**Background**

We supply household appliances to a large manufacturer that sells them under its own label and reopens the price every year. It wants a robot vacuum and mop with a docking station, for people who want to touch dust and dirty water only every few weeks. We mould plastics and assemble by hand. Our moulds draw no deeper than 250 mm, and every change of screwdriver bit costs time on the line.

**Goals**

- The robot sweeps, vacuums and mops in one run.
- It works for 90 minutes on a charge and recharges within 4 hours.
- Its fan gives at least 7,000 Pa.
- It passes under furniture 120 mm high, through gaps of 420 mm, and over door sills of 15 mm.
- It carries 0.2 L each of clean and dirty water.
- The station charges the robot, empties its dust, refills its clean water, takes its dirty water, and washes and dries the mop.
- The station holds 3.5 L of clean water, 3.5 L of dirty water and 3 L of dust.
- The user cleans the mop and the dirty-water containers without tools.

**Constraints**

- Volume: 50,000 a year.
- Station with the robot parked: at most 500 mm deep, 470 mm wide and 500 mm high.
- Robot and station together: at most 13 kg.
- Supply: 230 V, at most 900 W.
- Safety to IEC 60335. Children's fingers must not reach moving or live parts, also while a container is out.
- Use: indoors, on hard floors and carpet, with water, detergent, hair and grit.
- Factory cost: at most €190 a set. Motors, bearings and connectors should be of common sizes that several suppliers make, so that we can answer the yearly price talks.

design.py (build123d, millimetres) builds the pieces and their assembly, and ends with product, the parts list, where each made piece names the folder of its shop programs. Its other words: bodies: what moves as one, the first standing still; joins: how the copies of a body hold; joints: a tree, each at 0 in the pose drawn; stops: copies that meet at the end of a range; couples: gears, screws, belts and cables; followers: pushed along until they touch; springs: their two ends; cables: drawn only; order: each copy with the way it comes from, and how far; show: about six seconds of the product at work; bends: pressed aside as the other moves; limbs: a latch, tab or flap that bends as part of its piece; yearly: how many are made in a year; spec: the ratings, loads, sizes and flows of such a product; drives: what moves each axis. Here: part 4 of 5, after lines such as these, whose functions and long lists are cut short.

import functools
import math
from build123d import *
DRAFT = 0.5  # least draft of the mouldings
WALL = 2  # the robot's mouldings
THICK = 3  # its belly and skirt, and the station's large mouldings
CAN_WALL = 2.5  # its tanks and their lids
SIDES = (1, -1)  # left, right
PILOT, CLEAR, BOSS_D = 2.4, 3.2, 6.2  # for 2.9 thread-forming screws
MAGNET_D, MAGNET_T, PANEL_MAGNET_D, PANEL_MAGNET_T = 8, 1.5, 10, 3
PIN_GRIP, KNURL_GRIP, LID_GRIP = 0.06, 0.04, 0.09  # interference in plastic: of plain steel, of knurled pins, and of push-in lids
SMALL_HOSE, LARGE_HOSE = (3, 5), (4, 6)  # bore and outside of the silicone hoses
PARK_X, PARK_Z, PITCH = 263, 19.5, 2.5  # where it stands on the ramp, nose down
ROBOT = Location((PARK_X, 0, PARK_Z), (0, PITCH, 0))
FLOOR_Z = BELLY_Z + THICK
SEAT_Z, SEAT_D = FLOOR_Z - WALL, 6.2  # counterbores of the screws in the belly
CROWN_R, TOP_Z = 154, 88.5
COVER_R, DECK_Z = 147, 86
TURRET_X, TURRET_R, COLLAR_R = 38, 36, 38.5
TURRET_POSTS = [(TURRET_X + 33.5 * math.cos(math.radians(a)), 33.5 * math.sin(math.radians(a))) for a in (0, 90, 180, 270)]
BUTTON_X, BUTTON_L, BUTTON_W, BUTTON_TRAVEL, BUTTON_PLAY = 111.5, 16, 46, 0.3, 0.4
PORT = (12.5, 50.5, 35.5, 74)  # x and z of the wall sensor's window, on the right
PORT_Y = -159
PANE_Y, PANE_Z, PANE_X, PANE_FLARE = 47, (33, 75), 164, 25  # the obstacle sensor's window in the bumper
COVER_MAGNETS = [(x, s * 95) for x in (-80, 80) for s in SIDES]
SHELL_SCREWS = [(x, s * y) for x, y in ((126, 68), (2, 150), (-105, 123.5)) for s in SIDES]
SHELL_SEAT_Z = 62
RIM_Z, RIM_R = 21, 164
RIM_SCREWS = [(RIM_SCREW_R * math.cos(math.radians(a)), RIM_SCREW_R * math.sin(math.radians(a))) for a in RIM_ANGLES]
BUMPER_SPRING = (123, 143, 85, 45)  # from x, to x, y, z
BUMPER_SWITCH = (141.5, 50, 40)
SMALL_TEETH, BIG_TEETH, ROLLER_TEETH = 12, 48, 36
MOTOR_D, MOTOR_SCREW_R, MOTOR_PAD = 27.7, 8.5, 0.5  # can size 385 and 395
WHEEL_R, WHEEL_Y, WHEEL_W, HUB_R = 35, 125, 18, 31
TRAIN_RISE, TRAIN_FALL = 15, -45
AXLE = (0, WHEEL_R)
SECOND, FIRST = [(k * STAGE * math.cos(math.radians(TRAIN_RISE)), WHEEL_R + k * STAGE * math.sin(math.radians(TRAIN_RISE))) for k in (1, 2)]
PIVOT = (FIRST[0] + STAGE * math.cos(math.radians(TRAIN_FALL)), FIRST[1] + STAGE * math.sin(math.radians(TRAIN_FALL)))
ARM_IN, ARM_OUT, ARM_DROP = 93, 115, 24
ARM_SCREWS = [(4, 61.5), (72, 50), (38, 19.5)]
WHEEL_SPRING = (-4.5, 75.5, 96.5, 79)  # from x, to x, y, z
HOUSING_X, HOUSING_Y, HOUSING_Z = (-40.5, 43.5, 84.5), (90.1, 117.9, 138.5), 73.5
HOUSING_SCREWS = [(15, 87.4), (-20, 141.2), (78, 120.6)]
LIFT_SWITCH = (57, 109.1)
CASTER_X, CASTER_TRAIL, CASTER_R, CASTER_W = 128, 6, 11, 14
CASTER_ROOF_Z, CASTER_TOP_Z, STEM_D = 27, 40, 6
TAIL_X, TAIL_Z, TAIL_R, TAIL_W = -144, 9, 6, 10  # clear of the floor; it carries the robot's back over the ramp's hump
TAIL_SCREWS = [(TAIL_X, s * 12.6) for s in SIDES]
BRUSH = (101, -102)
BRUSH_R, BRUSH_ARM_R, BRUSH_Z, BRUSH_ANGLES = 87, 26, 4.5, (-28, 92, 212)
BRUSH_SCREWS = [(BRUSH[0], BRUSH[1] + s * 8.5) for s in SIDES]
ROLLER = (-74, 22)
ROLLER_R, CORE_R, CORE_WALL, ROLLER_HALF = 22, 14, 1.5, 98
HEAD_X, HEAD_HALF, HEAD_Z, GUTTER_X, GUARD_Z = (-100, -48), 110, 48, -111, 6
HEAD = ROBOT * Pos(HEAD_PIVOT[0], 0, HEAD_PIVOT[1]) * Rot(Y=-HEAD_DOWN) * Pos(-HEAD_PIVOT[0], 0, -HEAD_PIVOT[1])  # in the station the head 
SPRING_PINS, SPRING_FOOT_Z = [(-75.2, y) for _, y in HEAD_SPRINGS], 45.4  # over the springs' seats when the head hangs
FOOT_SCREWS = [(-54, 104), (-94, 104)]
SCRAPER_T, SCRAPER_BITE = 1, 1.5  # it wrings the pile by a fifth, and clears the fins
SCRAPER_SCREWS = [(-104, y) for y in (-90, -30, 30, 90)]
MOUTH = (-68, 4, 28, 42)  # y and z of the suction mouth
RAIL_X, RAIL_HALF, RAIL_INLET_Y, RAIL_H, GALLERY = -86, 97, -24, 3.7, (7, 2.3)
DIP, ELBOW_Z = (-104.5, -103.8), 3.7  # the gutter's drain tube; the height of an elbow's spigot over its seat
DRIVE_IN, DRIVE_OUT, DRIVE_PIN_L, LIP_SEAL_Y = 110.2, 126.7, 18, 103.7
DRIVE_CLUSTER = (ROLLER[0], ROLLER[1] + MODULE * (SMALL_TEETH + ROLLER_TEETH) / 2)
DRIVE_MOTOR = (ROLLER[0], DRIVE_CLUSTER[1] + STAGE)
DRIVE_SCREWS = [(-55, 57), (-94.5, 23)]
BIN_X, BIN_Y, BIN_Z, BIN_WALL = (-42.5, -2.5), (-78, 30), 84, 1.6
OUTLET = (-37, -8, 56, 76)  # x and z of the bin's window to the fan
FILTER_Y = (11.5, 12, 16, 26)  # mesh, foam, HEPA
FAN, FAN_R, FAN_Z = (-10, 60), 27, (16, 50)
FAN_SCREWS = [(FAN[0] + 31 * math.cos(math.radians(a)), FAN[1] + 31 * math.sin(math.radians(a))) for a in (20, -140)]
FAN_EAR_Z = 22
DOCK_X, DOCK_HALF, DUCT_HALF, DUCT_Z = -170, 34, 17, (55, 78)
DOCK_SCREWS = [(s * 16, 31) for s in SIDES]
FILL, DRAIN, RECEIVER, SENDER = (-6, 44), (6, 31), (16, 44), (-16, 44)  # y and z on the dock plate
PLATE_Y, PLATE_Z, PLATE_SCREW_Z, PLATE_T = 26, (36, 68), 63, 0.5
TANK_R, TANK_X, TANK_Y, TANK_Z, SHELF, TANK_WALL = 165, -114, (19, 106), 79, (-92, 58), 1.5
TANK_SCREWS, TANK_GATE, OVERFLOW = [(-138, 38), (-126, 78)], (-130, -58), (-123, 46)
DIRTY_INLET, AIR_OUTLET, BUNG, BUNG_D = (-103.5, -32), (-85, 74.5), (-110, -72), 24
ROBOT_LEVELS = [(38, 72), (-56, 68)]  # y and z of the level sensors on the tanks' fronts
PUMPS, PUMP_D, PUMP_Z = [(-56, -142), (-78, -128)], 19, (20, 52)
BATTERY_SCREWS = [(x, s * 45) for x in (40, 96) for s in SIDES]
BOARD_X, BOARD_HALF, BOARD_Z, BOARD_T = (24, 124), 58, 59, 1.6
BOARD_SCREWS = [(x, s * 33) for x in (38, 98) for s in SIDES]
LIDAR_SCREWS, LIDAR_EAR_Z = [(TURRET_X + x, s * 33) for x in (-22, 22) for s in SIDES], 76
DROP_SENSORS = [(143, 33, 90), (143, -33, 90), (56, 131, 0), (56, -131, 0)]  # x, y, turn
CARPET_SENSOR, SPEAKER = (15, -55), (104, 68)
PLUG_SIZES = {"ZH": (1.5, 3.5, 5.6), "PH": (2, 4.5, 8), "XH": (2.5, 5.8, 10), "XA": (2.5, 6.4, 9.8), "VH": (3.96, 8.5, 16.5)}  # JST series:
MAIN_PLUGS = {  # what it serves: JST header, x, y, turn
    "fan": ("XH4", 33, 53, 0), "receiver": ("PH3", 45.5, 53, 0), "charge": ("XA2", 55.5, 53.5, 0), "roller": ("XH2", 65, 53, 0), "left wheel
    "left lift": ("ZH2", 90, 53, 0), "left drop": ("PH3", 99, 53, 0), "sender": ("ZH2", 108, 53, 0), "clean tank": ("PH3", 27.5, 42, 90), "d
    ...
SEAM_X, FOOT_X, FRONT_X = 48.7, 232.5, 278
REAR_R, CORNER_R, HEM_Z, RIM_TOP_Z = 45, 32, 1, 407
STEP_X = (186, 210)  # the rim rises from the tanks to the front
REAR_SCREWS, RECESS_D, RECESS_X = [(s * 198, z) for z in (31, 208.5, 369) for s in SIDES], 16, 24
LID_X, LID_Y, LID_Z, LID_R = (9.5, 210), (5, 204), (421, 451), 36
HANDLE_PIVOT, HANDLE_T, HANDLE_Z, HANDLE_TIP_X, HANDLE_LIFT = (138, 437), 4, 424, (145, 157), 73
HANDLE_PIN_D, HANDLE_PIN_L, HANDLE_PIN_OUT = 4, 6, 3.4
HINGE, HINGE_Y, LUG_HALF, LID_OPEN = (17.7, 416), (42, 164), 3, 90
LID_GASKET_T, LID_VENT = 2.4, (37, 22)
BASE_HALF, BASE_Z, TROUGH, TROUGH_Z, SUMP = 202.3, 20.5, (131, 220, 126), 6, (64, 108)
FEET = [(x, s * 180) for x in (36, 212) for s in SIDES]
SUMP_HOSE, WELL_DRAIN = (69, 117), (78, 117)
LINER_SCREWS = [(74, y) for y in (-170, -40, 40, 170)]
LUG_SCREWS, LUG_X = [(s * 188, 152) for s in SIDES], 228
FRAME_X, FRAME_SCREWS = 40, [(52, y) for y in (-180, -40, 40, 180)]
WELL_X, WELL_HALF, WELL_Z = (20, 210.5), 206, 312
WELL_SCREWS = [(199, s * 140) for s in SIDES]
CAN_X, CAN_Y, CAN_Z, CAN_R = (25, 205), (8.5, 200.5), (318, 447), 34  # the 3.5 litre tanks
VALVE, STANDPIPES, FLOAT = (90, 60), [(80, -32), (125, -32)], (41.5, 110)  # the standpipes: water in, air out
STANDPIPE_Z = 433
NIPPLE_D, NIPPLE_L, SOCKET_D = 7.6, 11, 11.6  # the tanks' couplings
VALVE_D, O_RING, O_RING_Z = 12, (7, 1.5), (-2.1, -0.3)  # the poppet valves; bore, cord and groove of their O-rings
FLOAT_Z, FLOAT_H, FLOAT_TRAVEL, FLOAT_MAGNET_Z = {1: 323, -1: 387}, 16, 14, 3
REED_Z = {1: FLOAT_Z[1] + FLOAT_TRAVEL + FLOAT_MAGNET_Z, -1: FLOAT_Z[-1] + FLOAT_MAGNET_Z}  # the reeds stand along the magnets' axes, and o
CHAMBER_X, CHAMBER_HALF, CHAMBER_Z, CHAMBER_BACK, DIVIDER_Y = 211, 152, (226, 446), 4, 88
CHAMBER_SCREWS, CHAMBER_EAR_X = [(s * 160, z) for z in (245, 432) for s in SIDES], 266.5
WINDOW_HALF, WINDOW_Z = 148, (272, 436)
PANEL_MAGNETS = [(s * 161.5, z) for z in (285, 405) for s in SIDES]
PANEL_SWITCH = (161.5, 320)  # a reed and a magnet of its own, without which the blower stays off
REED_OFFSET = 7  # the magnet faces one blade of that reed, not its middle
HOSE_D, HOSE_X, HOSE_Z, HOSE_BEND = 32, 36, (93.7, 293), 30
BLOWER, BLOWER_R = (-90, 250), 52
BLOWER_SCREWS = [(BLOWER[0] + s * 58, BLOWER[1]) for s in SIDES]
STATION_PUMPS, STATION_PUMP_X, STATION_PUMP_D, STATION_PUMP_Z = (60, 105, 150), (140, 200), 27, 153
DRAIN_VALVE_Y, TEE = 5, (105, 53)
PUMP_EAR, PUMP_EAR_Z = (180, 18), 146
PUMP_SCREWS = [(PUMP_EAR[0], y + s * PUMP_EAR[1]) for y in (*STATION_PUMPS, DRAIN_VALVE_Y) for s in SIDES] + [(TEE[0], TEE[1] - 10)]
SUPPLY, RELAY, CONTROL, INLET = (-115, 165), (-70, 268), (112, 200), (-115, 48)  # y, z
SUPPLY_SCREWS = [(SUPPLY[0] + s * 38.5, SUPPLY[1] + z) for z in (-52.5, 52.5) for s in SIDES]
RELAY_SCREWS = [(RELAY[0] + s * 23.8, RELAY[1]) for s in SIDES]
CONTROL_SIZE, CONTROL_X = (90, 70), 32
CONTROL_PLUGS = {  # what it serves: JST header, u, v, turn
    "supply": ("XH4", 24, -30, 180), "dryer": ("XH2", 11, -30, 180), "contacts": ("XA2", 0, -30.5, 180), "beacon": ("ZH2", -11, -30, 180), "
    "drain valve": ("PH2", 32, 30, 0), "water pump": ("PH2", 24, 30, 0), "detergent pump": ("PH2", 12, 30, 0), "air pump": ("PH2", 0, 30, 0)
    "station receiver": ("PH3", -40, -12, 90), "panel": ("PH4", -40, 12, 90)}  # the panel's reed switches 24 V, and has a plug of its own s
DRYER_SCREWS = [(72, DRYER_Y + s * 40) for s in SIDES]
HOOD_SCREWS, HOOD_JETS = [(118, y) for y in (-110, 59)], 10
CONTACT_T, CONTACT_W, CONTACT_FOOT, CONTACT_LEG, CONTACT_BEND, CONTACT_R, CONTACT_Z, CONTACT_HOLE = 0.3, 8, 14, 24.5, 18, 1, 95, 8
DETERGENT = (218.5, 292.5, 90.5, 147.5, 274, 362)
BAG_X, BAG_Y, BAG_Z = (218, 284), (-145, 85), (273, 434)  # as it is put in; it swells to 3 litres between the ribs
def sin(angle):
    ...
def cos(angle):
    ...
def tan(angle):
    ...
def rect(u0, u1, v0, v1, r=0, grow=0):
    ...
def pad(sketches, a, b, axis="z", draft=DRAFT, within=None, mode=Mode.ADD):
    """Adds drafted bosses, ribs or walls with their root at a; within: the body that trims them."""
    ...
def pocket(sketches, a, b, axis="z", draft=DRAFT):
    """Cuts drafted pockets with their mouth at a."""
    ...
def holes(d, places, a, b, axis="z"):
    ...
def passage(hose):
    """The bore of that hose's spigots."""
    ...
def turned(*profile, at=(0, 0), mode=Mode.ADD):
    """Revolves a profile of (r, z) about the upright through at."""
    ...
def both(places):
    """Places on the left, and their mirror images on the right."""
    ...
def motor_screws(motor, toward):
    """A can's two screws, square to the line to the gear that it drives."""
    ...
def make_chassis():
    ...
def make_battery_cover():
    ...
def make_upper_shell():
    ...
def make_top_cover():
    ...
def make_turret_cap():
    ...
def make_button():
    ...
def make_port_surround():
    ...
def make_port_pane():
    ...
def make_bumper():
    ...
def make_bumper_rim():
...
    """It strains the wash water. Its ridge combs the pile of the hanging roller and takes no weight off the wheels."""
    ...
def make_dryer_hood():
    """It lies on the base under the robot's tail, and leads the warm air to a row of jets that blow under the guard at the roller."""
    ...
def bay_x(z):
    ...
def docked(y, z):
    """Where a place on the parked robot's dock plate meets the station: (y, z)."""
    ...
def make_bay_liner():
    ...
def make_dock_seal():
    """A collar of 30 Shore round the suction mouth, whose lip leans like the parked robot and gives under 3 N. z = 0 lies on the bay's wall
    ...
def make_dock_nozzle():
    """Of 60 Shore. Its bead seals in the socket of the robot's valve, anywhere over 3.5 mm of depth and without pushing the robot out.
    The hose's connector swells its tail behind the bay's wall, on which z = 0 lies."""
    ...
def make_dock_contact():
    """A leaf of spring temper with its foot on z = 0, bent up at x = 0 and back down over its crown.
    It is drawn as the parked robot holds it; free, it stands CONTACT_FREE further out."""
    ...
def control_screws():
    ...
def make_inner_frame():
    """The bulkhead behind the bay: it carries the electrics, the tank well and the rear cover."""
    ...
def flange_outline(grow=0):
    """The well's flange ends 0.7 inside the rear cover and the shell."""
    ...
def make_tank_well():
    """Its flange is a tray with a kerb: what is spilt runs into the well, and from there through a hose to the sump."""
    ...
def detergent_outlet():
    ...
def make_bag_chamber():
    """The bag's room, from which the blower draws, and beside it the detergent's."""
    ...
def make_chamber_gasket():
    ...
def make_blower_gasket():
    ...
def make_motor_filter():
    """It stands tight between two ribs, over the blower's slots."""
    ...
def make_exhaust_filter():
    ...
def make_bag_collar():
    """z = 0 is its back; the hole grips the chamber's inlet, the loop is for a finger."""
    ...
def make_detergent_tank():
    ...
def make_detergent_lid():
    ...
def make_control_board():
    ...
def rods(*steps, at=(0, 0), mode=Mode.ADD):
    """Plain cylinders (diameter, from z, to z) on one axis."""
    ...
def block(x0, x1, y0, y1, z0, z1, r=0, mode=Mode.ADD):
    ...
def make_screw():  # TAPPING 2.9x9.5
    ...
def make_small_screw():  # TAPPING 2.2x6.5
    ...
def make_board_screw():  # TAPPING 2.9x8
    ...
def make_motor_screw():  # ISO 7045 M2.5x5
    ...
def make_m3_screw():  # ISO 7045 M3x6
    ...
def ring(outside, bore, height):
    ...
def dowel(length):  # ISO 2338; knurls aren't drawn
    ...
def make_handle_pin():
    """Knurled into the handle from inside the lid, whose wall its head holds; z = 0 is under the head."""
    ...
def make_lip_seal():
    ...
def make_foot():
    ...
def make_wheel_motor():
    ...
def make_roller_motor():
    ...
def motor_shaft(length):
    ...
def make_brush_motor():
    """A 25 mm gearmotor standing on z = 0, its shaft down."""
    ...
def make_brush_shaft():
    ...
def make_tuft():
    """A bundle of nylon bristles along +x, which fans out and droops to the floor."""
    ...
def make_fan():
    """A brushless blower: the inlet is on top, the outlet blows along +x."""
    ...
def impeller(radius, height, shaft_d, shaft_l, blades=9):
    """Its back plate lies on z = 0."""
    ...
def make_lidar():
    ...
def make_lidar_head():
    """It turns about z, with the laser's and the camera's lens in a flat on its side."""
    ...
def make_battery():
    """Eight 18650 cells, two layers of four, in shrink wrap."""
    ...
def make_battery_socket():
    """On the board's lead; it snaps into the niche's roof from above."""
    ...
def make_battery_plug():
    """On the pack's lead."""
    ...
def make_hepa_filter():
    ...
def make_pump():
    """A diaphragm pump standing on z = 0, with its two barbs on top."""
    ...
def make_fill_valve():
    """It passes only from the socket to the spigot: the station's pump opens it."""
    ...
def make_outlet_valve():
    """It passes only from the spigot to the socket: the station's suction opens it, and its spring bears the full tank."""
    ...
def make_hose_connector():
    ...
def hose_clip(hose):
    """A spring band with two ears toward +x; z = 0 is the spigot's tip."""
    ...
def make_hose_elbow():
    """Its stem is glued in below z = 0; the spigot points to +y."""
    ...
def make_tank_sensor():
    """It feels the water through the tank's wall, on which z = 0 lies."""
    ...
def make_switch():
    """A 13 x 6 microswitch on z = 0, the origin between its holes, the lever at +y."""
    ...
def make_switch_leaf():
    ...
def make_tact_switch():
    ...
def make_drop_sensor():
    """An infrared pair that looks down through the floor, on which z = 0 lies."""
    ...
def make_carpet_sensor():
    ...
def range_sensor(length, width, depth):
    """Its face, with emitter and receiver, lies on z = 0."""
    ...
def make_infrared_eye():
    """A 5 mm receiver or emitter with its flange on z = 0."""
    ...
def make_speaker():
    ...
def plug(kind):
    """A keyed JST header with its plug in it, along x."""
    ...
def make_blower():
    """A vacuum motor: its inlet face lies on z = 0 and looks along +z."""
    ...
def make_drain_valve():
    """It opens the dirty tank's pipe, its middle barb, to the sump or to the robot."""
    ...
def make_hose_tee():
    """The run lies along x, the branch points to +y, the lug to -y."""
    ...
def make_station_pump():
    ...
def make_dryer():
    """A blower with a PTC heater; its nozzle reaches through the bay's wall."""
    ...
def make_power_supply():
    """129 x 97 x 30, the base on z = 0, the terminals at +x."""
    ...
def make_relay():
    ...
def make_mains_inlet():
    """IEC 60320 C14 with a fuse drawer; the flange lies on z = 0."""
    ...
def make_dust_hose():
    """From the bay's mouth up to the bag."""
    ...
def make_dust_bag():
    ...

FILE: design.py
def make_tank_valve():
    """A poppet that a nipple lifts, once it is through the funnel and the O-ring; the flange lies inside the tank, at z = 0."""
    bore, groove, (low, high) = NIPPLE_D / 2 + 0.15, O_RING[0] / 2 + O_RING[1], O_RING_Z
    with BuildPart() as valve:
        rods((17, 0, 2), (VALVE_D, -4, 12))
        turned((0, -4), (bore + 1.2, -4), (bore, -2.6), (bore, low), (groove, low), (groove, high), (bore, high), (bore, 10.5), (0, 10.5), mode=Mode.SUBTRACT)
        pocket(rect(-1.5, 1.5, 3, 9, 1), -9, 9, "x", 0)
    return valve.part


def make_valve_ring():
    """The nipple squeezes it by a sixth."""
    bore, cord = O_RING
    with BuildPart() as o_ring:
        with Locations((0, 0, sum(O_RING_Z) / 2)):
            Torus((bore + cord) / 2, cord / 2)
    return o_ring.part


def make_spray_filter():
    """Its stem is pressed in below z = 0."""
    with BuildPart() as plug_filter:
        rods((passage(SMALL_HOSE) + PIN_GRIP, -5, 0), (4.5, 0, 8))
        holes(1.5, [(0, 0)], -6, 7)
    return plug_filter.part


def make_well_tape():
    """Closed-cell tape, 1 x 4, round the back and sides of the well's flange."""
    with BuildPart() as tape:
        pad((flange_outline(1) - flange_outline()) & rect(0, STEP_X[0] + 3, -220, 220), RIM_TOP_Z - 0.2, RIM_TOP_Z - 4.2, draft=0)
    return tape.part


def make_reed_sensor():
    with BuildPart() as sensor:
        block(-12, 12, -4, 4, 0, 5, 1)
    return sensor.part


# Places

UP, DOWN, AHEAD, BACK, LEFT, RIGHT = (0, 0, 1), (0, 0, -1), (1, 0, 0), (-1, 0, 0), (0, 1, 0), (0, -1, 0)


def put_at(x, y, z, up=UP, along=None):
    """A place whose z points along up."""
    return Location(Plane((x, y, z), x_dir=along or (LEFT if up[0] else AHEAD), z_dir=up))


def on_shaft(shaft, y, side=1, angle=0, facing=1, frame=ROBOT):
    """A place on a shaft (x, z) across the robot: z points out to that side, x at the angle above the way ahead."""
    return frame * put_at(shaft[0], side * y, shaft[1], (0, side * facing, 0), (cos(angle), 0, sin(angle)))


def on_head(*place):
    return on_shaft(*place, frame=HEAD)


def meshed(angle, teeth, line):
    """How a 12-tooth gear stands to a wheel of so many teeth at that angle, from which it lies along line."""
    return line + 180 + 180 / SMALL_TEETH - (angle - line) * teeth / SMALL_TEETH


SECOND_ANGLE = meshed(0, BIG_TEETH, TRAIN_RISE)
FIRST_ANGLE = meshed(SECOND_ANGLE, BIG_TEETH, TRAIN_RISE)
DRIVE_ANGLE = meshed(0, ROLLER_TEETH, 90)
ARM_FLOOR, ARM_RIM = ARM_IN + WALL, ARM_OUT - WALL
BIN_MIDDLE = sum(BIN_X) / 2
BIN_REAR = ROBOT * Pos(BIN_X[0], 0, BIN_Z) * Rot(Y=-DRAFT) * put_at(0, 0, -BIN_Z, AHEAD)
TANK_FRONT = ROBOT * Pos(SHELF[0], 0, TANK_Z) * Rot(Y=DRAFT) * Pos(Z=-TANK_Z)
TANK_VALVE, DETERGENT_VALVE = Pos(*VALVE, CAN_Z[0] + CAN_WALL), put_at(DETERGENT[0] + 2.35, *detergent_outlet(), AHEAD, UP)
NOZZLES = [put_at(bay_x(docked(*at)[1]), *docked(*at), AHEAD) for at in (FILL, DRAIN)]
TANK_TIPS = [ROBOT * (put_at(u, tip, z, (0, -side, 0), UP) if axis == "y" else put_at(tip, u, z, AHEAD, DOWN)) for side in SIDES for axis, _, tip, (u, z), _ in tank_barbs(side)]
SMALL_TIPS = [HEAD * put_at(RAIL_X, RAIL_INLET_Y, HEAD_Z + RAIL_H + 7), TANK_TIPS[0], TANK_TIPS[1], TANK_TIPS[3]]
LARGE_TIPS = [TANK_TIPS[2], put_at(*WELL_DRAIN, BASE_Z + THICK + 8, UP, LEFT), put_at(CHAMBER_X - 9, *detergent_outlet(), BACK), *[put_at(*at, WELL_Z - 10, DOWN) for at in (VALVE, *STANDPIPES, WELL_DRAIN)]]
LIFT_SWITCHES = [ROBOT * put_at(*LIFT_SWITCH, HOUSING_Z, UP, BACK), ROBOT * put_at(LIFT_SWITCH[0], -LIFT_SWITCH[1], HOUSING_Z + 5.8, DOWN, BACK)]
BUMPER_SWITCHES = [ROBOT * put_at(*BUMPER_SWITCH[:2], BUMPER_SWITCH[2] + 5.8, DOWN, LEFT), ROBOT * put_at(BUMPER_SWITCH[0], -BUMPER_SWITCH[1], BUMPER_SWITCH[2], UP, RIGHT)]
CONTROL_BOARD = put_at(CONTROL_X, *CONTROL, BACK, RIGHT)
PLUGS = [(kind, name, board * Pos(x, y, BOARD_T) * Rot(Z=turn)) for board, plugs in ((ROBOT * Pos(Z=BOARD_Z), MAIN_PLUGS), (CONTROL_BOARD, CONTROL_PLUGS)) for name, (kind, x, y, turn) in plugs.items()]


def plugs(kind):
    return [place * plug(kind) for k, _, place in PLUGS if k == kind]


def plug_name(serves):
    """The copy that is the plug for that lead."""
    kind = next(k for k, name, _ in PLUGS if name == serves)
    return f"Plug {kind}-{[name for k, name, _ in PLUGS if k == kind].index(serves) + 1}"


def screws_down(places, z, frame=ROBOT, part=make_screw):
    return [frame * put_at(x, y, z) * part() for x, y in places]


def screws_up(places, z, part=make_screw, frame=ROBOT):
    return [frame * put_at(x, y, z, DOWN) * part() for x, y in places]


def screws_ahead(places, x, frame=Location(), part=make_screw):
    return [frame * put_at(x, y, z, BACK) * part() for y, z in places]


if __name__ == "__main__":
    magnet, switch, leaf, hub, tyre = ring(MAGNET_D, 0, MAGNET_T), make_switch(), make_switch_leaf(), make_wheel_hub(), make_tyre()
    wheel_motor, wheel_shaft, wheel_spring, head_spring, bumper_spring = make_wheel_motor(), motor_shaft(12), make_wheel_spring(), make_head_spring(), make_bumper_spring()
    gear_pin, tuft, pump, tank_sensor, drop_sensor, charging_plate = dowel(20), make_tuft(), make_pump(), make_tank_sensor(), make_drop_sensor(), make_charging_plate()
    foot, nozzle, contact, station_pump, reed, seal, lid_gasket = make_foot(), make_dock_nozzle(), make_dock_contact(), make_station_pump(), make_reed_sensor(), make_tank_seal(), make_lid_gasket()
    hinge_pin, handle_pin, eye, panel_magnet = dowel(10), make_handle_pin(), make_infrared_eye(), ring(PANEL_MAGNET_D, 0, PANEL_MAGNET_T)
    connector, elbow = make_hose_connector(), make_hose_elbow()
    assembly = Compound(children=[
        Location() * make_base(),  # Base-1
        *[Pos(x, y, 2) * foot for x, y in FEET],  # Foot
        Location() * make_station_shell(),  # Station shell-1
        Location() * make_rear_cover(),  # Rear cover-1
        *screws_ahead(REAR_SCREWS, RECESS_X),  # Rear screw
        Location() * make_front_panel(),  # Front panel-1
        put_at(FRONT_X, 0, sum(WINDOW_Z) / 2, AHEAD) * make_panel_gasket(),  # Panel gasket-1
        *[put_at(x, y, z, AHEAD) * panel_magnet for x in (FRONT_X - PANEL_MAGNET_T, FRONT_X) for y, z in PANEL_MAGNETS],  # Panel magnet
        put_at(FRONT_X, *PANEL_SWITCH, AHEAD) * panel_magnet,  # Panel magnet-9
        put_at(FRONT_X - THICK, PANEL_SWITCH[0], PANEL_SWITCH[1] + REED_OFFSET, BACK, UP) * reed,  # Panel switch-1
        Location() * make_ramp(),  # Ramp-1
        Location() * make_debris_tray(),  # Debris tray-1
        Location() * make_bay_liner(),  # Bay liner-1
        *screws_down(LINER_SCREWS, BASE_Z + THICK, Location()),  # Liner screw
        *screws_ahead(LUG_SCREWS, LUG_X - 2.6),  # Lug screw

        Pos(bay_x(HOSE_Z[0]), 0, HOSE_Z[0]) * Rot(Y=DRAFT) * put_at(0, 0, 0, AHEAD) * make_dock_seal(),  # Dock seal-1
        *[place * nozzle for place in NOZZLES],  # Dock nozzle
        *[place * Pos(Z=-10.5) * connector for place in NOZZLES],  # Hose connector
        *[put_at(bay_x(CONTACT_Z + CONTACT_HOLE + 3), s * PLATE_Y, CONTACT_Z, AHEAD, DOWN) * contact for s in SIDES],  # Dock contact
        *[put_at(bay_x(CONTACT_Z + CONTACT_HOLE + 3) + CONTACT_T, s * PLATE_Y, CONTACT_Z + CONTACT_HOLE, AHEAD) * make_small_screw() for s in SIDES],  # Contact screw
        put_at(bay_x(docked(*RECEIVER)[1]) - THICK - 0.02, *docked(*RECEIVER), AHEAD) * eye,  # Beacon-1
        put_at(bay_x(docked(*SENDER)[1]) - THICK - 0.02, *docked(*SENDER), AHEAD) * eye,  # Station receiver-1
        Location() * make_dryer(),  # Dryer-1
        *screws_down(DRYER_SCREWS, BASE_Z + THICK, Location()),  # Dryer screw
        Location() * make_dryer_hood(),  # Dryer hood-1
        *screws_down(HOOD_SCREWS, BASE_Z + WALL, Location()),  # Hood screw
        *[Pos(sum(STATION_PUMP_X) / 2, y, STATION_PUMP_Z) * station_pump for y in STATION_PUMPS[:2]],  # Station pump
        Pos(sum(STATION_PUMP_X) / 2, STATION_PUMPS[2], STATION_PUMP_Z) * station_pump,  # Air pump-1
        Pos(sum(STATION_PUMP_X) / 2, DRAIN_VALVE_Y, STATION_PUMP_Z) * make_drain_valve(),  # Drain valve-1
        Pos(*TEE, STATION_PUMP_Z) * make_hose_tee(),  # Hose tee-1
        *screws_down(PUMP_SCREWS, PUMP_EAR_Z + 2, Location()),  # Pump screw
        Location() * make_inner_frame(),  # Inner frame-1
        *screws_down(FRAME_SCREWS, BASE_Z + THICK + 0.03, Location()),  # Frame screw
        put_at(FRAME_X, *SUPPLY, BACK, DOWN) * make_power_supply(),  # Power supply-1
        *[put_at(FRAME_X + THICK, y, z, AHEAD) * make_m3_screw() for y, z in SUPPLY_SCREWS],  # Supply screw
        put_at(CONTROL_X, *RELAY, BACK) * make_relay(),  # Blower relay-1
        *screws_ahead(RELAY_SCREWS, CONTROL_X - THICK),  # Relay screw
        CONTROL_BOARD * make_control_board(),  # Control board-1
        *screws_ahead(control_screws(), CONTROL_X - BOARD_T),  # Control screw
        put_at(7, *INLET, BACK, RIGHT) * make_mains_inlet(),  # Mains inlet-1
        put_at(THICK, 0, 0, AHEAD) * make_exhaust_filter(),  # Exhaust filter-1
        Location() * make_bag_chamber(),  # Bag chamber-1
        *screws_ahead(CHAMBER_SCREWS, CHAMBER_EAR_X - THICK),  # Chamber screw
        put_at(FRONT_X - THICK - 1, 0, 0, AHEAD) * make_chamber_gasket(),  # Chamber gasket-1
        put_at(CHAMBER_X - 3, *BLOWER, AHEAD) * make_blower_gasket(),  # Blower gasket-1
        put_at(CHAMBER_X + CHAMBER_BACK, 0, 0, AHEAD) * make_motor_filter(),  # Motor filter-1
        put_at(CHAMBER_X - 2, *BLOWER, AHEAD) * make_blower(),  # Blower-1
        put_at(CHAMBER_X - 23, *BLOWER, AHEAD) * impeller(46, 15, 8, 48.95),  # Blower impeller-1
        *screws_ahead(BLOWER_SCREWS, CHAMBER_X - 2.5),  # Blower screw
        Location() * make_dust_hose(),  # Dust hose-1
        put_at(BAG_X[0] - WALL, 0, HOSE_Z[1], AHEAD) * make_bag_collar(),  # Bag collar-1
        Location() * make_dust_bag(),  # Dust bag-1
        Location() * make_detergent_tank(),  # Detergent tank-1
        Location() * make_detergent_lid(),  # Detergent lid-1
        Location() * make_tank_well(),  # Tank well-1
        Location() * make_well_tape(),  # Well tape-1
        *screws_down(WELL_SCREWS, WELL_Z + THICK, Location()),  # Well screw
        *[Pos(x, y, WELL_Z + THICK) * seal for x, y in STANDPIPES],  # Tank seal
        *[Pos(WELL_X[0] + (RIM_TOP_Z - 1 - REED_Z[s]) * tan(DRAFT), s * FLOAT[1], REED_Z[s]) * Rot(Y=-DRAFT) * put_at(0, 0, 0, BACK, UP) * reed for s in SIDES],  # Level sensor
        Location() * make_clean_tank(),  # Clean tank-1
        Location() * make_dirty_tank(),  # Dirty tank-1
        TANK_VALVE * make_tank_valve(),  # Tank valve-1
        TANK_VALVE * make_valve_ring(),  # Tank valve ring-1
        DETERGENT_VALVE * make_tank_valve(),  # Detergent valve-1
        DETERGENT_VALVE * make_valve_ring(),  # Detergent valve ring-1
        Pos(*STANDPIPES[1], STANDPIPE_Z) * ring(13, 0, 0.3),  # Air membrane-1
        *[Pos(FLOAT[0], s * FLOAT[1], FLOAT_Z[s]) * ring(22, BOSS_D + 0.4, FLOAT_H) for s in SIDES],  # Float
        *[Pos(FLOAT[0], s * FLOAT[1], FLOAT_Z[s] + FLOAT_H + FLOAT_TRAVEL) * ring(9, CLEAR, 0.8) for s in SIDES],  # Float washer
        *[Pos(FLOAT[0], s * FLOAT[1], FLOAT_Z[s] + FLOAT_H + FLOAT_TRAVEL + 0.8) * make_screw() for s in SIDES],  # Float screw
        Location() * make_clean_lid(),  # Clean lid-1
        Location() * make_dirty_lid(),  # Dirty lid-1
        *[put_at(0, 0, LID_Z[1] - CAN_WALL - LID_GASKET_T * (s > 0), (0, 0, s)) * lid_gasket for s in SIDES],  # Lid gasket
        *[put_at(HINGE[0], s * (y - t * (LUG_HALF - 0.2)), HINGE[1], (0, s * t, 0)) * hinge_pin for s in SIDES for y, t in zip(HINGE_Y, SIDES)],  # Hinge pin
        Location() * make_clean_handle(),  # Clean handle-1
        Location() * make_dirty_handle(),  # Dirty handle-1
        *[put_at(HANDLE_PIVOT[0], s * (y + t * (HANDLE_PIN_L - HANDLE_PIN_OUT)), HANDLE_PIVOT[1], (0, s * t, 0)) * handle_pin for s in SIDES for y, t in zip(LID_Y, SIDES)],  # Handle pin
        ROBOT * make_chassis(),  # Chassis-1
        ROBOT * make_upper_shell(),  # Upper shell-1
        *screws_up(SHELL_SCREWS, SHELL_SEAT_Z - WALL),  # Shell screw
        ROBOT * make_top_cover(),  # Top cover-1
        *[ROBOT * Pos(x, y, z) * magnet for z in (DECK_Z - MAGNET_T, DECK_Z) for x, y in COVER_MAGNETS],  # Cover magnet
        ROBOT * make_turret_cap(),  # Turret cap-1
        *screws_up(TURRET_POSTS, TOP_Z + 0.3 - WALL, make_small_screw),  # Turret screw
        ROBOT * make_lidar(),  # Lidar-1
        ROBOT * Pos(TURRET_X, 0) * make_lidar_head(),  # Lidar head-1
        *screws_up(LIDAR_SCREWS, LIDAR_EAR_Z - 2),  # Lidar screw
        ROBOT * make_button(),  # Button-1
        ROBOT * Pos(BUTTON_X, 0, BOARD_Z + BOARD_T) * make_tact_switch(),  # Button switch-1
        ROBOT * Pos(BUTTON_X, 0, BOARD_Z + BOARD_T + 2.5) * ring(3.5, 0, 2.5),  # Switch plunger-1
        ROBOT * make_port_surround(),  # Port surround-1
        ROBOT * make_port_pane(),  # Port pane-1
        ROBOT * put_at(sum(PORT[:2]) / 2, PORT_Y + 1.5, sum(PORT[2:]) / 2, RIGHT) * range_sensor(20, 10, 7),  # Wall sensor-1
        ROBOT * make_bumper(),  # Bumper-1
        ROBOT * make_bumper_rim(),  # Bumper rim-1
        *screws_up(RIM_SCREWS, RIM_Z, make_small_screw),  # Rim screw
        ROBOT * make_front_pane(),  # Front pane-1
        ROBOT * put_at(PANE_X, 0, sum(PANE_Z) / 2, AHEAD) * range_sensor(28, 10, 8),  # Obstacle sensor-1
        *[ROBOT * put_at(BUMPER_SPRING[0], s * BUMPER_SPRING[2], BUMPER_SPRING[3], AHEAD) * bumper_spring for s in SIDES],  # Bumper spring
        *[place * switch for place in LIFT_SWITCHES + BUMPER_SWITCHES],  # Microswitch
        *[place * leaf for place in LIFT_SWITCHES + BUMPER_SWITCHES],  # Switch leaf
        ROBOT * make_battery(),  # Battery-1
        ROBOT * make_battery_plug(),  # Battery plug-1
        ROBOT * make_battery_socket(),  # Battery socket-1
        ROBOT * make_battery_cover(),  # Battery cover-1
        *screws_up(BATTERY_SCREWS, SEAT_Z),  # Battery screw
        ROBOT * Pos(Z=BOARD_Z) * make_main_board(),  # Main board-1
        *screws_down(BOARD_SCREWS, BOARD_Z + BOARD_T, part=make_board_screw),  # Board screw
        *plugs("ZH2"),  # Plug ZH2
        *plugs("ZH4"),  # Plug ZH4
        *plugs("PH2"),  # Plug PH2
        *plugs("PH3"),  # Plug PH3
        *plugs("PH4"),  # Plug PH4
        *plugs("PH6"),  # Plug PH6
        *plugs("XH2"),  # Plug XH2
        *plugs("XH4"),  # Plug XH4
        *plugs("XA2"),  # Plug XA2
        *plugs("VH3"),  # Plug VH3
        *[ROBOT * Pos(x, y, FLOOR_Z) * Rot(Z=a) * drop_sensor for x, y, a in DROP_SENSORS],  # Drop sensor
        ROBOT * Pos(*CARPET_SENSOR, FLOOR_Z) * make_carpet_sensor(),  # Carpet sensor-1
        ROBOT * Pos(*SPEAKER, FLOOR_Z) * make_speaker(),  # Speaker-1
        ROBOT * make_left_wheel_housing(),  # Left wheel housing-1
        ROBOT * make_right_wheel_housing(),  # Right wheel housing-1
        *screws_up(both(HOUSING_SCREWS), SEAT_Z),  # Housing screw
        *[ROBOT * put_at(WHEEL_SPRING[0], s * WHEEL_SPRING[2], WHEEL_SPRING[3], AHEAD) * wheel_spring for s in SIDES],  # Wheel spring
        ROBOT * make_left_arm_case(),  # Left arm case-1
        ROBOT * make_right_arm_case(),  # Right arm case-1
        ROBOT * make_left_arm_cover(),  # Left arm cover-1
        ROBOT * make_right_arm_cover(),  # Right arm cover-1
        *[on_shaft(at, ARM_RIM - 0.6, s) * make_screw() for s in SIDES for at in ARM_SCREWS],  # Arm screw
        *[on_shaft(PIVOT, ARM_IN, s, TRAIN_FALL + 90) * wheel_motor for s in SIDES],  # Wheel motor
        *[on_shaft(PIVOT, ARM_IN, s) * wheel_shaft for s in SIDES],  # Wheel motor shaft
        *[on_shaft(at, ARM_FLOOR + MOTOR_PAD, s) * make_motor_screw() for s in SIDES for at in motor_screws(PIVOT, FIRST)],  # Motor screw
        *[on_head(at, DRIVE_IN + WALL + MOTOR_PAD) * make_motor_screw() for at in motor_screws(DRIVE_MOTOR, DRIVE_CLUSTER)],  # Motor screw
        *[on_shaft(PIVOT, ARM_FLOOR + 0.5, s, meshed(FIRST_ANGLE, BIG_TEETH, TRAIN_FALL)) * make_pinion() for s in SIDES],  # Pinion
        on_head(DRIVE_MOTOR, DRIVE_OUT - 8.1, 1, meshed(DRIVE_ANGLE, BIG_TEETH, 90)) * make_pinion(),  # Pinion-3
        *[on_shaft(at, ARM_IN + 1, s) * gear_pin for s in SIDES for at in (FIRST, SECOND)],  # Gear pin
        *[on_shaft(at, ARM_FLOOR + y, s, a) * make_cluster_gear() for s in SIDES for at, y, a in ((FIRST, 0.7, FIRST_ANGLE), (SECOND, 6.2, SECOND_ANGLE))],  # Cluster gear
        on_head(DRIVE_CLUSTER, DRIVE_OUT - 2.9, 1, DRIVE_ANGLE, -1) * make_cluster_gear(),  # Cluster gear-5
        *[on_shaft(AXLE, ARM_FLOOR + 0.5, s) * make_wheel_gear() for s in SIDES],  # Wheel gear
        *[on_shaft(AXLE, ARM_FLOOR + 0.5, s) * ring(13, 8.2, 5) for s in SIDES],  # Small bearing outer
        *[on_shaft(AXLE, ARM_FLOOR + 0.5, s) * ring(8.1, 6, 5) for s in SIDES],  # Small bearing inner
        *[on_shaft(AXLE, ARM_RIM, s) * ring(21, 15, 5) for s in SIDES],  # Large bearing outer
        *[on_shaft(AXLE, ARM_RIM, s) * ring(14.9, 12, 5) for s in SIDES],  # Large bearing inner
        *[on_shaft(AXLE, WHEEL_Y, s) * hub for s in SIDES],  # Wheel hub
        *[on_shaft(AXLE, WHEEL_Y, s) * tyre for s in SIDES],  # Tyre
        *[on_shaft(AXLE, WHEEL_Y + 3, s) * make_screw() for s in SIDES],  # Wheel screw
        ROBOT * Pos(CASTER_X, 0) * make_caster_fork(),  # Caster fork-1
        on_shaft((CASTER_X - CASTER_TRAIL, CASTER_R), 0) * make_caster_wheel(),  # Caster wheel-1
        on_shaft((CASTER_X - CASTER_TRAIL, CASTER_R), -10) * dowel(20),  # Caster pin-1
        ROBOT * Pos(CASTER_X, 0, CASTER_TOP_Z + 0.3) * ring(9, CLEAR, 0.8),  # Caster washer-1
        *screws_down([(CASTER_X, 0)], CASTER_TOP_Z + 1.1),  # Caster screw
        ROBOT * make_tail_fork(),  # Tail fork-1
        on_shaft((TAIL_X, TAIL_Z), 0) * make_tail_wheel(),  # Tail wheel-1
        on_shaft((TAIL_X, TAIL_Z), -8) * dowel(16),  # Tail pin-1
        *screws_up(TAIL_SCREWS, SEAT_Z),  # Tail screw
        ROBOT * Pos(*BRUSH, FLOOR_Z) * make_brush_motor(),  # Brush motor-1
        ROBOT * Pos(*BRUSH, FLOOR_Z) * make_brush_shaft(),  # Brush shaft-1
        *screws_up(BRUSH_SCREWS, SEAT_Z, make_m3_screw),  # Brush screw
        ROBOT * Pos(*BRUSH) * make_brush_hub(),  # Brush hub-1
        *[ROBOT * Pos(*BRUSH) * Rot(Z=a) * tuft for a in BRUSH_ANGLES],  # Tuft
        HEAD * make_roller_housing(),  # Roller housing-1
        HEAD * make_roller_guard(),  # Roller guard-1
        HEAD * make_gutter_strainer(),  # Gutter strainer-1
        *[place * elbow for place in (HEAD * Pos(*DIP, ROLLER[1] + 8), ROBOT * put_at(*DIRTY_INLET, SHELF[1], DOWN))],  # Hose elbow
        *[place * hose_clip(SMALL_HOSE) for place in SMALL_TIPS],  # Small hose clip
        *[place * hose_clip(LARGE_HOSE) for place in LARGE_TIPS],  # Large hose clip
        HEAD * Pos(Z=ROLLER[1] - SCRAPER_T) * make_scraper(),  # Scraper-1
        *screws_up(SCRAPER_SCREWS, ROLLER[1] - SCRAPER_T, make_small_screw, HEAD),  # Scraper screw
        HEAD * make_water_rail(),  # Water rail-1
        *[ROBOT * Pos(x, y, SPRING_FOOT_Z) * head_spring for x, y in SPRING_PINS],  # Head spring
        HEAD * make_drive_case(),  # Drive case-1
        *screws_down(FOOT_SCREWS, HEAD_Z + 2.5, HEAD),  # Foot screw
        HEAD * make_drive_cover(),  # Drive cover-1
        *[on_head(at, DRIVE_OUT) * make_screw() for at in DRIVE_SCREWS],  # Drive screw
        on_head(DRIVE_CLUSTER, DRIVE_IN + 1) * dowel(DRIVE_PIN_L),  # Drive pin-1
        on_head(DRIVE_MOTOR, DRIVE_IN) * make_roller_motor(),  # Roller motor-1
        on_head(DRIVE_MOTOR, DRIVE_IN) * motor_shaft(14),  # Roller motor shaft-1
        on_head(ROLLER, DRIVE_IN - 7.5) * make_roller_gear(),  # Roller gear-1
        on_head(ROLLER, DRIVE_IN - 3) * ring(21, 15, 5),  # Drive bearing outer-1
        on_head(ROLLER, DRIVE_IN - 3) * ring(14.9, 12, 5),  # Drive bearing inner-1
        on_head(ROLLER, LIP_SEAL_Y) * make_lip_seal(),  # Lip seal-1
        on_head(ROLLER, ROLLER_HALF + 5, -1) * ring(13, 8.2, 5),  # Idle bearing outer-1
        on_head(ROLLER, ROLLER_HALF + 5, -1) * ring(8.1, 6, 5),  # Idle bearing inner-1
        on_head(ROLLER, 0) * make_roller_core(),  # Roller core-1
        on_head(ROLLER, 0, -1) * make_pile_strip(),  # Pile strip-1
        on_head(ROLLER, 0, -1) * make_fin_strip(),  # Fin strip-1
        on_head(ROLLER, ROLLER_HALF) * make_drive_cap(),  # Drive cap-1
        on_head(ROLLER, ROLLER_HALF, -1) * make_idle_cap(),  # Idle cap-1
        HEAD * Pos(HEAD_X[1], sum(MOUTH[:2]) / 2, ROLLER[1]) * Rot(Y=-DRAFT) * put_at(0, 0, sum(MOUTH[2:]) / 2 - ROLLER[1], AHEAD) * make_mouth_gasket(),  # Mouth gasket-1
        ROBOT * make_dust_bin(),  # Dust bin-1
        ROBOT * make_bin_lid(),  # Bin lid-1
        ROBOT * put_at(BIN_MIDDLE, FILTER_Y[0], FLOOR_Z + BIN_WALL, LEFT, BACK) * make_mesh_filter(),  # Mesh filter-1
        ROBOT * put_at(BIN_MIDDLE, FILTER_Y[1], FLOOR_Z + BIN_WALL, LEFT, BACK) * make_foam_filter(),  # Foam filter-1
        ROBOT * put_at(BIN_MIDDLE, FILTER_Y[2], FLOOR_Z + BIN_WALL, LEFT, BACK) * make_hepa_filter(),  # HEPA filter-1
        BIN_REAR * Pos(Z=BIN_WALL) * make_inlet_flap(),  # Inlet flap-1
        BIN_REAR * Pos(Z=-FLAP_T) * make_emptying_flap(),  # Emptying flap-1
        BIN_REAR * make_flap_frame(),  # Flap frame-1
        ROBOT * make_fan(),  # Fan-1
        ROBOT * Pos(*FAN, FAN_Z[1] - 17.5) * impeller(24, 14, 3, 12.45),  # Fan impeller-1
        *screws_down(FAN_SCREWS, FAN_EAR_Z + 2.5),  # Fan screw
        ROBOT * make_fan_duct(),  # Fan duct-1
        ROBOT * make_duct_face(),  # Duct face-1
        ROBOT * put_at(sum(OUTLET[:2]) / 2, BIN_Y[1] + 2.8, sum(OUTLET[2:]) / 2, RIGHT) * make_outlet_gasket(),  # Outlet gasket-1
        ROBOT * make_dock_plate(),  # Dock plate-1
        *screws_ahead(DOCK_SCREWS, DOCK_X, ROBOT),  # Dock screw
        ROBOT * put_at(BIN_X[0] - FRAME_T - 2.8, 0, sum(DUCT_Z) / 2, AHEAD) * make_duct_gasket(),  # Duct gasket-1
        ROBOT * put_at(DOCK_X, *FILL, BACK) * make_fill_valve(),  # Fill valve-1
        ROBOT * put_at(DOCK_X, *DRAIN, BACK) * make_outlet_valve(),  # Outlet valve-1
        ROBOT * put_at(DOCK_X + WALL, *RECEIVER, BACK) * eye,  # Dock receiver-1
        ROBOT * put_at(DOCK_X + WALL, *SENDER, BACK) * eye,  # Dock sender-1
        *[ROBOT * put_at(DOCK_X - PLATE_T, s * PLATE_Y, 0, AHEAD) * charging_plate for s in SIDES],  # Charging plate
        *screws_ahead([(s * PLATE_Y, PLATE_SCREW_Z) for s in SIDES], DOCK_X - PLATE_T, ROBOT, make_small_screw),  # Plate screw
        ROBOT * make_robot_clean_tank(),  # Robot clean tank-1
        ROBOT * make_robot_dirty_tank(),  # Robot dirty tank-1
        ROBOT * make_robot_clean_lid(),  # Robot clean lid-1
        ROBOT * make_robot_dirty_lid(),  # Robot dirty lid-1
        ROBOT * Pos(*BUNG, TANK_Z + TANK_WALL) * make_rinse_bung(),  # Rinse bung-1

        ROBOT * put_at(SHELF[0] - TANK_WALL - 0.06, *AIR_OUTLET, BACK) * make_spray_filter(),  # Spray filter-1
        *[TANK_FRONT * put_at(0, y, z, AHEAD) * tank_sensor for y, z in ROBOT_LEVELS],  # Tank sensor
        *screws_up(both(TANK_SCREWS), SEAT_Z),  # Tank screw
        *[ROBOT * Pos(x, y, PUMP_Z[0]) * make_pump_sleeve() for x, y in PUMPS],  # Pump sleeve
        ROBOT * Pos(*PUMPS[0], PUMP_Z[0]) * pump,  # Robot pump-1
        ROBOT * Pos(*PUMPS[1], PUMP_Z[0]) * pump,  # Robot air pump-1
    ])


# Cables and hoses

RED, BROWN, BLUE, GREEN, DARK, HOSE = "#b02a22 plastic", "#6b4226 plastic", "#2b56a8 plastic", "#6aa62c plastic", "#303034 plastic", "#d5dbde rubber"
CORES = [RED, DARK, "#d8c030 plastic", "white plastic", BLUE, "#d07020 plastic"]
PACK_CORES = [(1, RED), (0, CORES[2]), (-1, DARK)]
BEND = 3.15  # radius of a bend, in diameters


def point(x, y, z, frame=ROBOT):
    """A point of the robot or its head, as it is parked."""
    return [round(v, 3) for v in (frame * Pos(x, y, z)).position]


def hung(x, y, z):
    """Where a point of the hanging head lies in the robot."""
    return tuple((ROBOT.inverse() * HEAD * Pos(x, y, z)).position)


def way(direction, pitch=PITCH):
    """A direction of the robot, as it is parked."""
    x, y, z = direction
    return [round(x * cos(pitch) + z * sin(pitch), 6), y, round(z * cos(pitch) - x * sin(pitch), 6)]


def into(serves, rise, along=0):
    """A lead's last corner, and its end in the plug."""
    kind, _, place = next(p for p in PLUGS if p[1] == serves)
    place = ROBOT.inverse() * place if serves in MAIN_PLUGS else place
    return [tuple((place * Pos(along, 0, PLUG_SIZES[kind[:2]][2] + up)).position) for up in (rise, 0)]


def cable(d, finish, corners, body, start=None, carried=1):
    """Straight runs between the corners, which are rounded; start: the body that carries its first points, as many as are carried.
    With several finishes it is a lead of so many cores, which lie round its line."""
    corners, cores = [Vector(*c) for c in corners], [finish] if isinstance(finish, str) else finish
    ways = [(b - a).normalized() for a, b in zip(corners, corners[1:])]
    stations = [(corners[0], ways[0])]
    for corner, before, after in zip(corners[1:], ways, ways[1:]):
        reach = BEND * d * tan(before.get_angle(after) / 2)
        stations += [(corner - before * reach, before), (corner + after * reach, after)]
    stations = [s for s, last in zip(stations, [None] + stations) if not last or (s[0] - last[0]).length > d / 2]
    stations = [s for s in stations if (s[0] - corners[-1]).length > d / 2] + [(corners[-1], ways[-1])]
    core_d = d if len(cores) == 1 else round(1.2 * d / (1 + 1 / sin(180 / len(cores))), 1)
    asides = [Plane((0, 0, 0), z_dir=ways[0]).x_dir * (0 if len(cores) == 1 else core_d / 2 / sin(180 / len(cores)))]
    for (_, before), (_, after) in zip(stations, stations[1:]):  # the cores follow the bends without twisting
        asides.append(asides[-1] - (before + after) * (asides[-1].dot(after) / (1 + before.dot(after))))
    through = lambda turn: [[start if start and k < carried else body, [round(v, 2) for v in at + aside * cos(turn) + heading.cross(aside) * sin(turn)], [round(v, 4) for v in heading]] for k, ((at, heading), aside) in enumerate(zip(stations, asides))]
    return [{"d": core_d, "finish": core, "through": through(360 * k / len(cores))} for k, core in enumerate(cores)]


def in_robot(d, finish, *corners, start=None, carried=1):
    return cable(d, finish, [point(*c) for c in corners], "robot", start, carried)


def in_station(d, finish, *corners):
    return cable(d, finish, corners, "station")


def lead(serves, d, rise, *corners, start=None, empty=0):
    """One core for each pin of the plug that it ends in, but for those that are empty."""
    robot = serves in MAIN_PLUGS
    cores = CORES[:int((MAIN_PLUGS if robot else CONTROL_PLUGS)[serves][0][2:]) - empty]
    corners = [*corners, *into(serves, rise)]
    return in_robot(d, cores, *corners, start=start) if robot else in_station(d, cores, *corners)


# Rails: the pack gives 14.4 V, 10 A, through its protection board and a fuse to the main board, whose step-down gives 5 V, 1.5 A and whose regulator 3.3 V, 0.6 A.
#   The button starts the step-down, and the processor holds it on; it lets go at 12.8 V or on a long press, and the pack then gives 0.2 mA, as it does when shipped.
#   In the station, 230 V comes through the inlet's 6.3 A fuse to the supply (24 V, 4.5 A); the control board's regulator gives 5 V, 0.1 A.
# Each load and sensor has one lead of several cores, to the keyed plug of its name; those of lidar, wall sensor and mains inlet have slack to be plugged in with the cover off:
#   left wheel, right wheel: a DRV8871 bridge each (limited to 1.4 A, which gives 1 N m), with the encoder's supply and two channels in the same lead
#   roller: DRV8871 (limited to 2.9 A, which gives 0.34 N m) behind a shunt, which shows a jam; brush, clean pump, dirty pump: a MOSFET with its diode each (0.5 A), the pumps pulsed to 12 V
#   fan: 14.4 V, 2.8 A through a high-side switch to its own driver, with a speed command and a speed signal
#   lidar: 5 V and a serial line to the Linux module, which maps; wall, obstacle: 3.3 V and I2C; drop (4), carpet, receiver, clean tank, dirty tank: 3.3 V and one input each; sender: a MOSFET
#   lift (2), bumper (2): switches to ground, on which the processor stops the drives, as it does on a drop, a stall or the button; speaker: LM386
#   charge: 24 V from the station's contacts to a BQ24650 charger (16.8 V, 2.2 A), which needs no processor and wakes a flat pack; battery: both poles and the thermistor, on 10 A plugs
#   station: water, detergent and air pump (0.25 A each), drain valve (0.13 A), dryer (1.5 A), beacon and the blower's relay on MOSFETs; the contacts on a high-side switch that is off until the robot docks, and while the blower runs;
#   level (2): reed inputs; panel: a reed in series with the relay's input; station receiver: 5 V and one input, by which the robot asks for filling, emptying, washing and drying, and stops them
#   blower: 230 V, 3.5 A through the solid-state relay
# Water: the station pumps clean water and detergent into the robot until its level sensor answers. The robot vacuums with a dry roller at 830 rpm, and mops at 300 rpm with the fan low.
#   Its air pump evacuates its dirty tank through a spray filter, which draws the strained water out of the gutter; no dirty water passes a pump.
#   The station's air pump, behind a membrane that stops spray, holds the station's dirty tank 8 kPa under the room, and the drain valve opens that to the robot or to the sump, 4 kPa below.
SMALL, LARGE = SMALL_HOSE[1], LARGE_HOSE[1]
CABLES = [
    *in_robot(SMALL, HOSE, (-152, -6, 44), (-134, -6, 44), (-134, 12.7, 44)),  # fill valve to clean tank
    *in_robot(LARGE, HOSE, (-152, 6, 31), (-145, 6, 31), (-121, 8, 16), (-121, -12.7, 16)),  # outlet valve to dirty tank
    *in_robot(SMALL, HOSE, (-120, 12.7, 17), (-120, 7, 17), (-120, -5, 26), (-109, -22, 42), (-111, -102, 51), (-61, -142, 84), (-61, -142, 58)),  # clean tank to its pump
    *in_robot(SMALL, HOSE, hung(-86, -24, 58.7), hung(-86, -24, 77), (-68, -89, 75), (-51, -142, 74), (-51, -142, 58), start="head", carried=2),  # water rail from the clean pump
    {"d": LARGE, "finish": HOSE, "through": [["head", point(-104.5, -93.3, 33.7, HEAD), LEFT], ["robot", point(-103.5, -42.5, 54.3), LEFT]]},  # gutter to dirty tank
    *in_robot(SMALL, HOSE, (-85, -85, 74.5), (-67, -85, 74.5), (-73, -128, 86), (-73, -128, 58)),  # dirty tank to the air pump
    *[in_robot(1.6, core, (34, k * 3.96, 17.5), (21.5, k * 3.96, 17.5), (21.5, k * 3.96, 24))[0] for k, core in PACK_CORES],  # the pack to its plug
    *[in_robot(1.6, core, (21.5, k * 3.96, 50), (21.5, k * 3.96, 56), (60.5 + k * 3.96, k * 3.96, 56), (60.5 + k * 3.96, -64, 56), (60.5 + k * 3.96, -64, 82.3), *into("battery", 5.2, -k * 3.96))[0] for k, core in PACK_CORES],
    *lead("fan", 2.4, 8, (8, 60, 19), (19, 60, 19), (19, 60, 79)),
    *lead("left wheel", 2, 7, (63.3, 53.4, 43), (63.3, 53.4, 45), (72, 67, 75), start="left arm"),
    *lead("right wheel", 2, 7, (63.3, -53.4, 43), (63.3, -53.4, 49.4), (78, -68, 50), (76, -66, 75), start="right arm"),
    *lead("roller", 2.2, 5, hung(-65, 63.2, 65.2), hung(-65, 56.2, 65.2), (-41, 55, 82), (49, 53, 82), start="head"),
    *in_robot(1.5, RED, (-170, 23, 42), (-167, 23, 42), (-163, 16, 39), (-135, 8, 40), (-78, 23, 61), (-42, 79, 64), (7, 82, 78), *into("charge", 5, -1.2)),
    *in_robot(1.5, DARK, (-170, -23, 42), (-166, -23, 42), (-163, -15, 38), (-125, -6, 49), (-104, 25, 57), (-39, 82, 54), (25, 78, 78), *into("charge", 5, 1.2)),
    *lead("receiver", 1.5, 5, (-165, 16, 44), (-162, 16, 44), (-131, 14, 49), (-111, 19, 51), (-89, 42, 57), (-38, 82, 63), (12, 81, 72)),
    *lead("sender", 1.5, 7.4, (-165, -16, 44), (-159, -16, 44), (-147, -6, 48), (-115, 16, 53), (-86, 37, 58), (-35, 89, 66), (83, 72, 77)),
    *lead("clean tank", 1.5, 5, (-89, 44, 72), (-86, 44, 72), (-70, 50, 82), (10, 44, 82)),
    *lead("dirty tank", 1.5, 5, (-89, -60, 68), (-87, -60, 68), (-40, -79, 70), (5, -83, 71)),
    *lead("clean pump", 1.5, 5, (-56, -132.6, 36), (-56, -128.6, 36), (-41, -107, 76)),
    *lead("dirty pump", 1.5, 5, (-68.6, -128, 42), (-65.6, -128, 42), (-39, -88, 61), (12, -75, 74)),
    *lead("brush", 1.5, 6, (101, -94, 59), (101, -94, 65)),
    *lead("lidar", 1.5, 7.4, (82, 13.6, 75), (82, 19.6, 75), (72, 72, 81), (112, 76, 81), (112, 30, 81)),
    *lead("obstacle", 1.5, 5, (156, -8, 54), (154, -8, 54), (126, -14, 74), start="bumper"),
    *lead("wall", 1.5, 6, (31.5, -150.5, 54.8), (31.5, -145, 54.8), (98, -130, 79), (107, -121, 68)),
    *lead("carpet", 1.5, 6, (15, -55, 21), (15, -55, 75)),
    *lead("speaker", 1.5, 7.4, (104, 72, 17), (104, 72, 74)),
    *lead("left lift", 1.5, 8.4, (57, 114.1, 76.4), (57, 120.3, 76.4), (74, 118, 76)),
    *lead("right lift", 1.5, 8.4, (57, -114.1, 76.4), (57, -120.3, 76.4), (71, -118, 76)),
    *lead("left bumper", 1.5, 7.4, (136.5, 50, 42.9), (131.5, 50, 42.9), (125, 43, 74)),
    *lead("right bumper", 1.5, 7.4, (136.5, -50, 42.9), (131.5, -50, 42.9), (124, -44, 74)),
    *lead("left drop", 1.5, 7, (56, 131, 20), (56, 131, 23), (84, 122, 52)),
    *lead("right drop", 1.5, 6, (56, -131, 20), (56, -131, 24), (90, -115, 63)),
    *lead("front left drop", 1.5, 5, (143, 33, 20), (143, 33, 74)),
    *lead("front right drop", 1.5, 5, (143, -33, 20), (143, -33, 74)),
    *in_station(LARGE, HOSE, (132, 53, 153), (116, 53, 153)),  # water pump to the tee
    *in_station(LARGE, HOSE, (94, 53, 153), (81, 53, 153), (48, 16, 80), (54, -6, 70.7), (68.9, -6, 70.7)),  # tee to fill nozzle
    *in_station(LARGE, HOSE, (68.8, 6, 57.8), (39, 6, 57.8), (59, -23, 89), (78, -12, 134), (89, -2, 153), (132, -2, 153)),  # drain nozzle to drain valve
    *in_station(LARGE, HOSE, (132, 5, 153), (108, 5, 153), (80, -32, 240), (80, -32, 302)),  # drain valve to dirty tank
    *in_station(LARGE, HOSE, (90, 60, 302), (90, 60, 238), (118, 67, 153), (132, 67, 153)),  # clean tank to water pump
    *in_station(LARGE, HOSE, (69, 117, 9), (69, 117, 185), (85, 12, 153), (132, 12, 153)),  # sump to drain valve
    *in_station(LARGE, HOSE, (125, -32, 302), (125, -32, 232), (82, 90, 180), (104, 157, 153), (132, 157, 153)),  # dirty tank to the air pump that evacuates it
    *in_station(LARGE, HOSE, (202, 119, 285), (154, 119, 285), (104, 112, 153), (132, 112, 153)),  # detergent to its pump
    *in_station(LARGE, HOSE, (132, 98, 153), (105, 98, 153), (105, 64, 153)),  # detergent pump to the tee
    *in_station(LARGE, HOSE, (78, 117, 302), (78, 117, 31.5)),  # tank well to the sump
    *in_station(2.6, BROWN, (31, -122, 52.4), (31, -122, 68), (28, -186, 68), (25, -186, 90), (25, -145, 90), (25, -145, 103)),  # inlet to supply, live
    *in_station(2.6, BLUE, (31, -108, 52.4), (31, -108, 68), (31, -62, 68), (28, -62, 87), (28, -135, 87), (25, -135, 96), (25, -135, 103)),  # neutral
    *in_station(2.6, GREEN, (31, -115, 58.4), (31, -115, 71), (17, -64, 58), (9, -43, 87), (25, -125, 88), (25, -125, 103)),  # earth, the longest, to the supply's own stud
    *in_station(2.6, BROWN, (18, -145, 109), (12, -145, 109), (7, -142, 121), (7, -115, 225), (22, -95, 274), (22, -89, 274)),  # live to the relay
    *in_station(2.6, BROWN, (22, -80, 282), (22, -80, 291), (38, -115, 289), (99, -105, 270), (101, -105, 270)),  # relay to blower
    *in_station(2.6, BLUE, (18, -135, 109), (10, -135, 109), (8, -166, 112), (23, -166, 237), (88, -113, 264), (99, -115, 260), (101, -115, 260)),  # neutral to the blower
    *lead("supply", 3.5, 12, (25, -97, 103), (25, -97, 91), (15, -13, 96)),
    *lead("relay", 2, 7, (22, -58, 254), (22, -58, 250), (16, -10, 223), empty=4),
    *lead("dryer", 3, 14, (72, -105, 92.5), (72, -105, 101.5), (57, -20, 122), (57, 38, 127), (25, 102, 121)),
    *in_station(2, RED, (86.7, 26, 108.5), (82.7, 26, 108.5), (14, 114, 150), *into("contacts", 7, -1.2)),  # plus, pin 1: the left leaf, as on the robot
    *in_station(2, DARK, (86.7, -26, 108.5), (81.7, -26, 108.5), (41, 68, 144), (9, 114, 157), *into("contacts", 7, 1.2)),
    *lead("beacon", 1.5, 11.4, (80.4, 16, 70.7), (75.4, 16, 70.7), (44, 100, 110), (14, 132, 125)),
    *lead("station receiver", 2, 9, (80.4, -16, 70.7), (74, -16, 70.7), (74, -14, 45), (70, 60, 50), (46, 140, 120), (14, 152, 135)),
    *lead("panel", 2, 9, (272.5, 161.5, 315), (272.5, 161.5, 290), (60, 160, 275), (14, 158, 262), empty=2),
    *lead("drain valve", 2, 8, (188, 5, 153), (204, 5, 153), (204, 14, 177), (20, 76, 262)),
    *lead("water pump", 2, 8, (200, 60, 153), (207, 60, 153), (206, 63, 177), (20, 85, 262)),
    *lead("detergent pump", 2, 9, (200, 105, 153), (207, 105, 153), (206, 105, 174), (23, 101, 261)),
    *lead("air pump", 2, 9, (200, 150, 153), (221, 150, 153), (181, 139, 177), (25, 122, 261)),
    *lead("clean level", 1.5, 9.4, (18.2, 110, 328), (18.2, 110, 318), (17.5, 128, 300)),
    *lead("dirty level", 1.5, 13.4, (17.7, -110, 378), (17.7, -110, 366), (16.6, -43, 360)),
]


# The product

GREY, LIGHT, BLACK, GLOSS = "#3d3d3f plastic", "#5e5e60 plastic", "#232325 plastic", "#0e0e10 plastic"
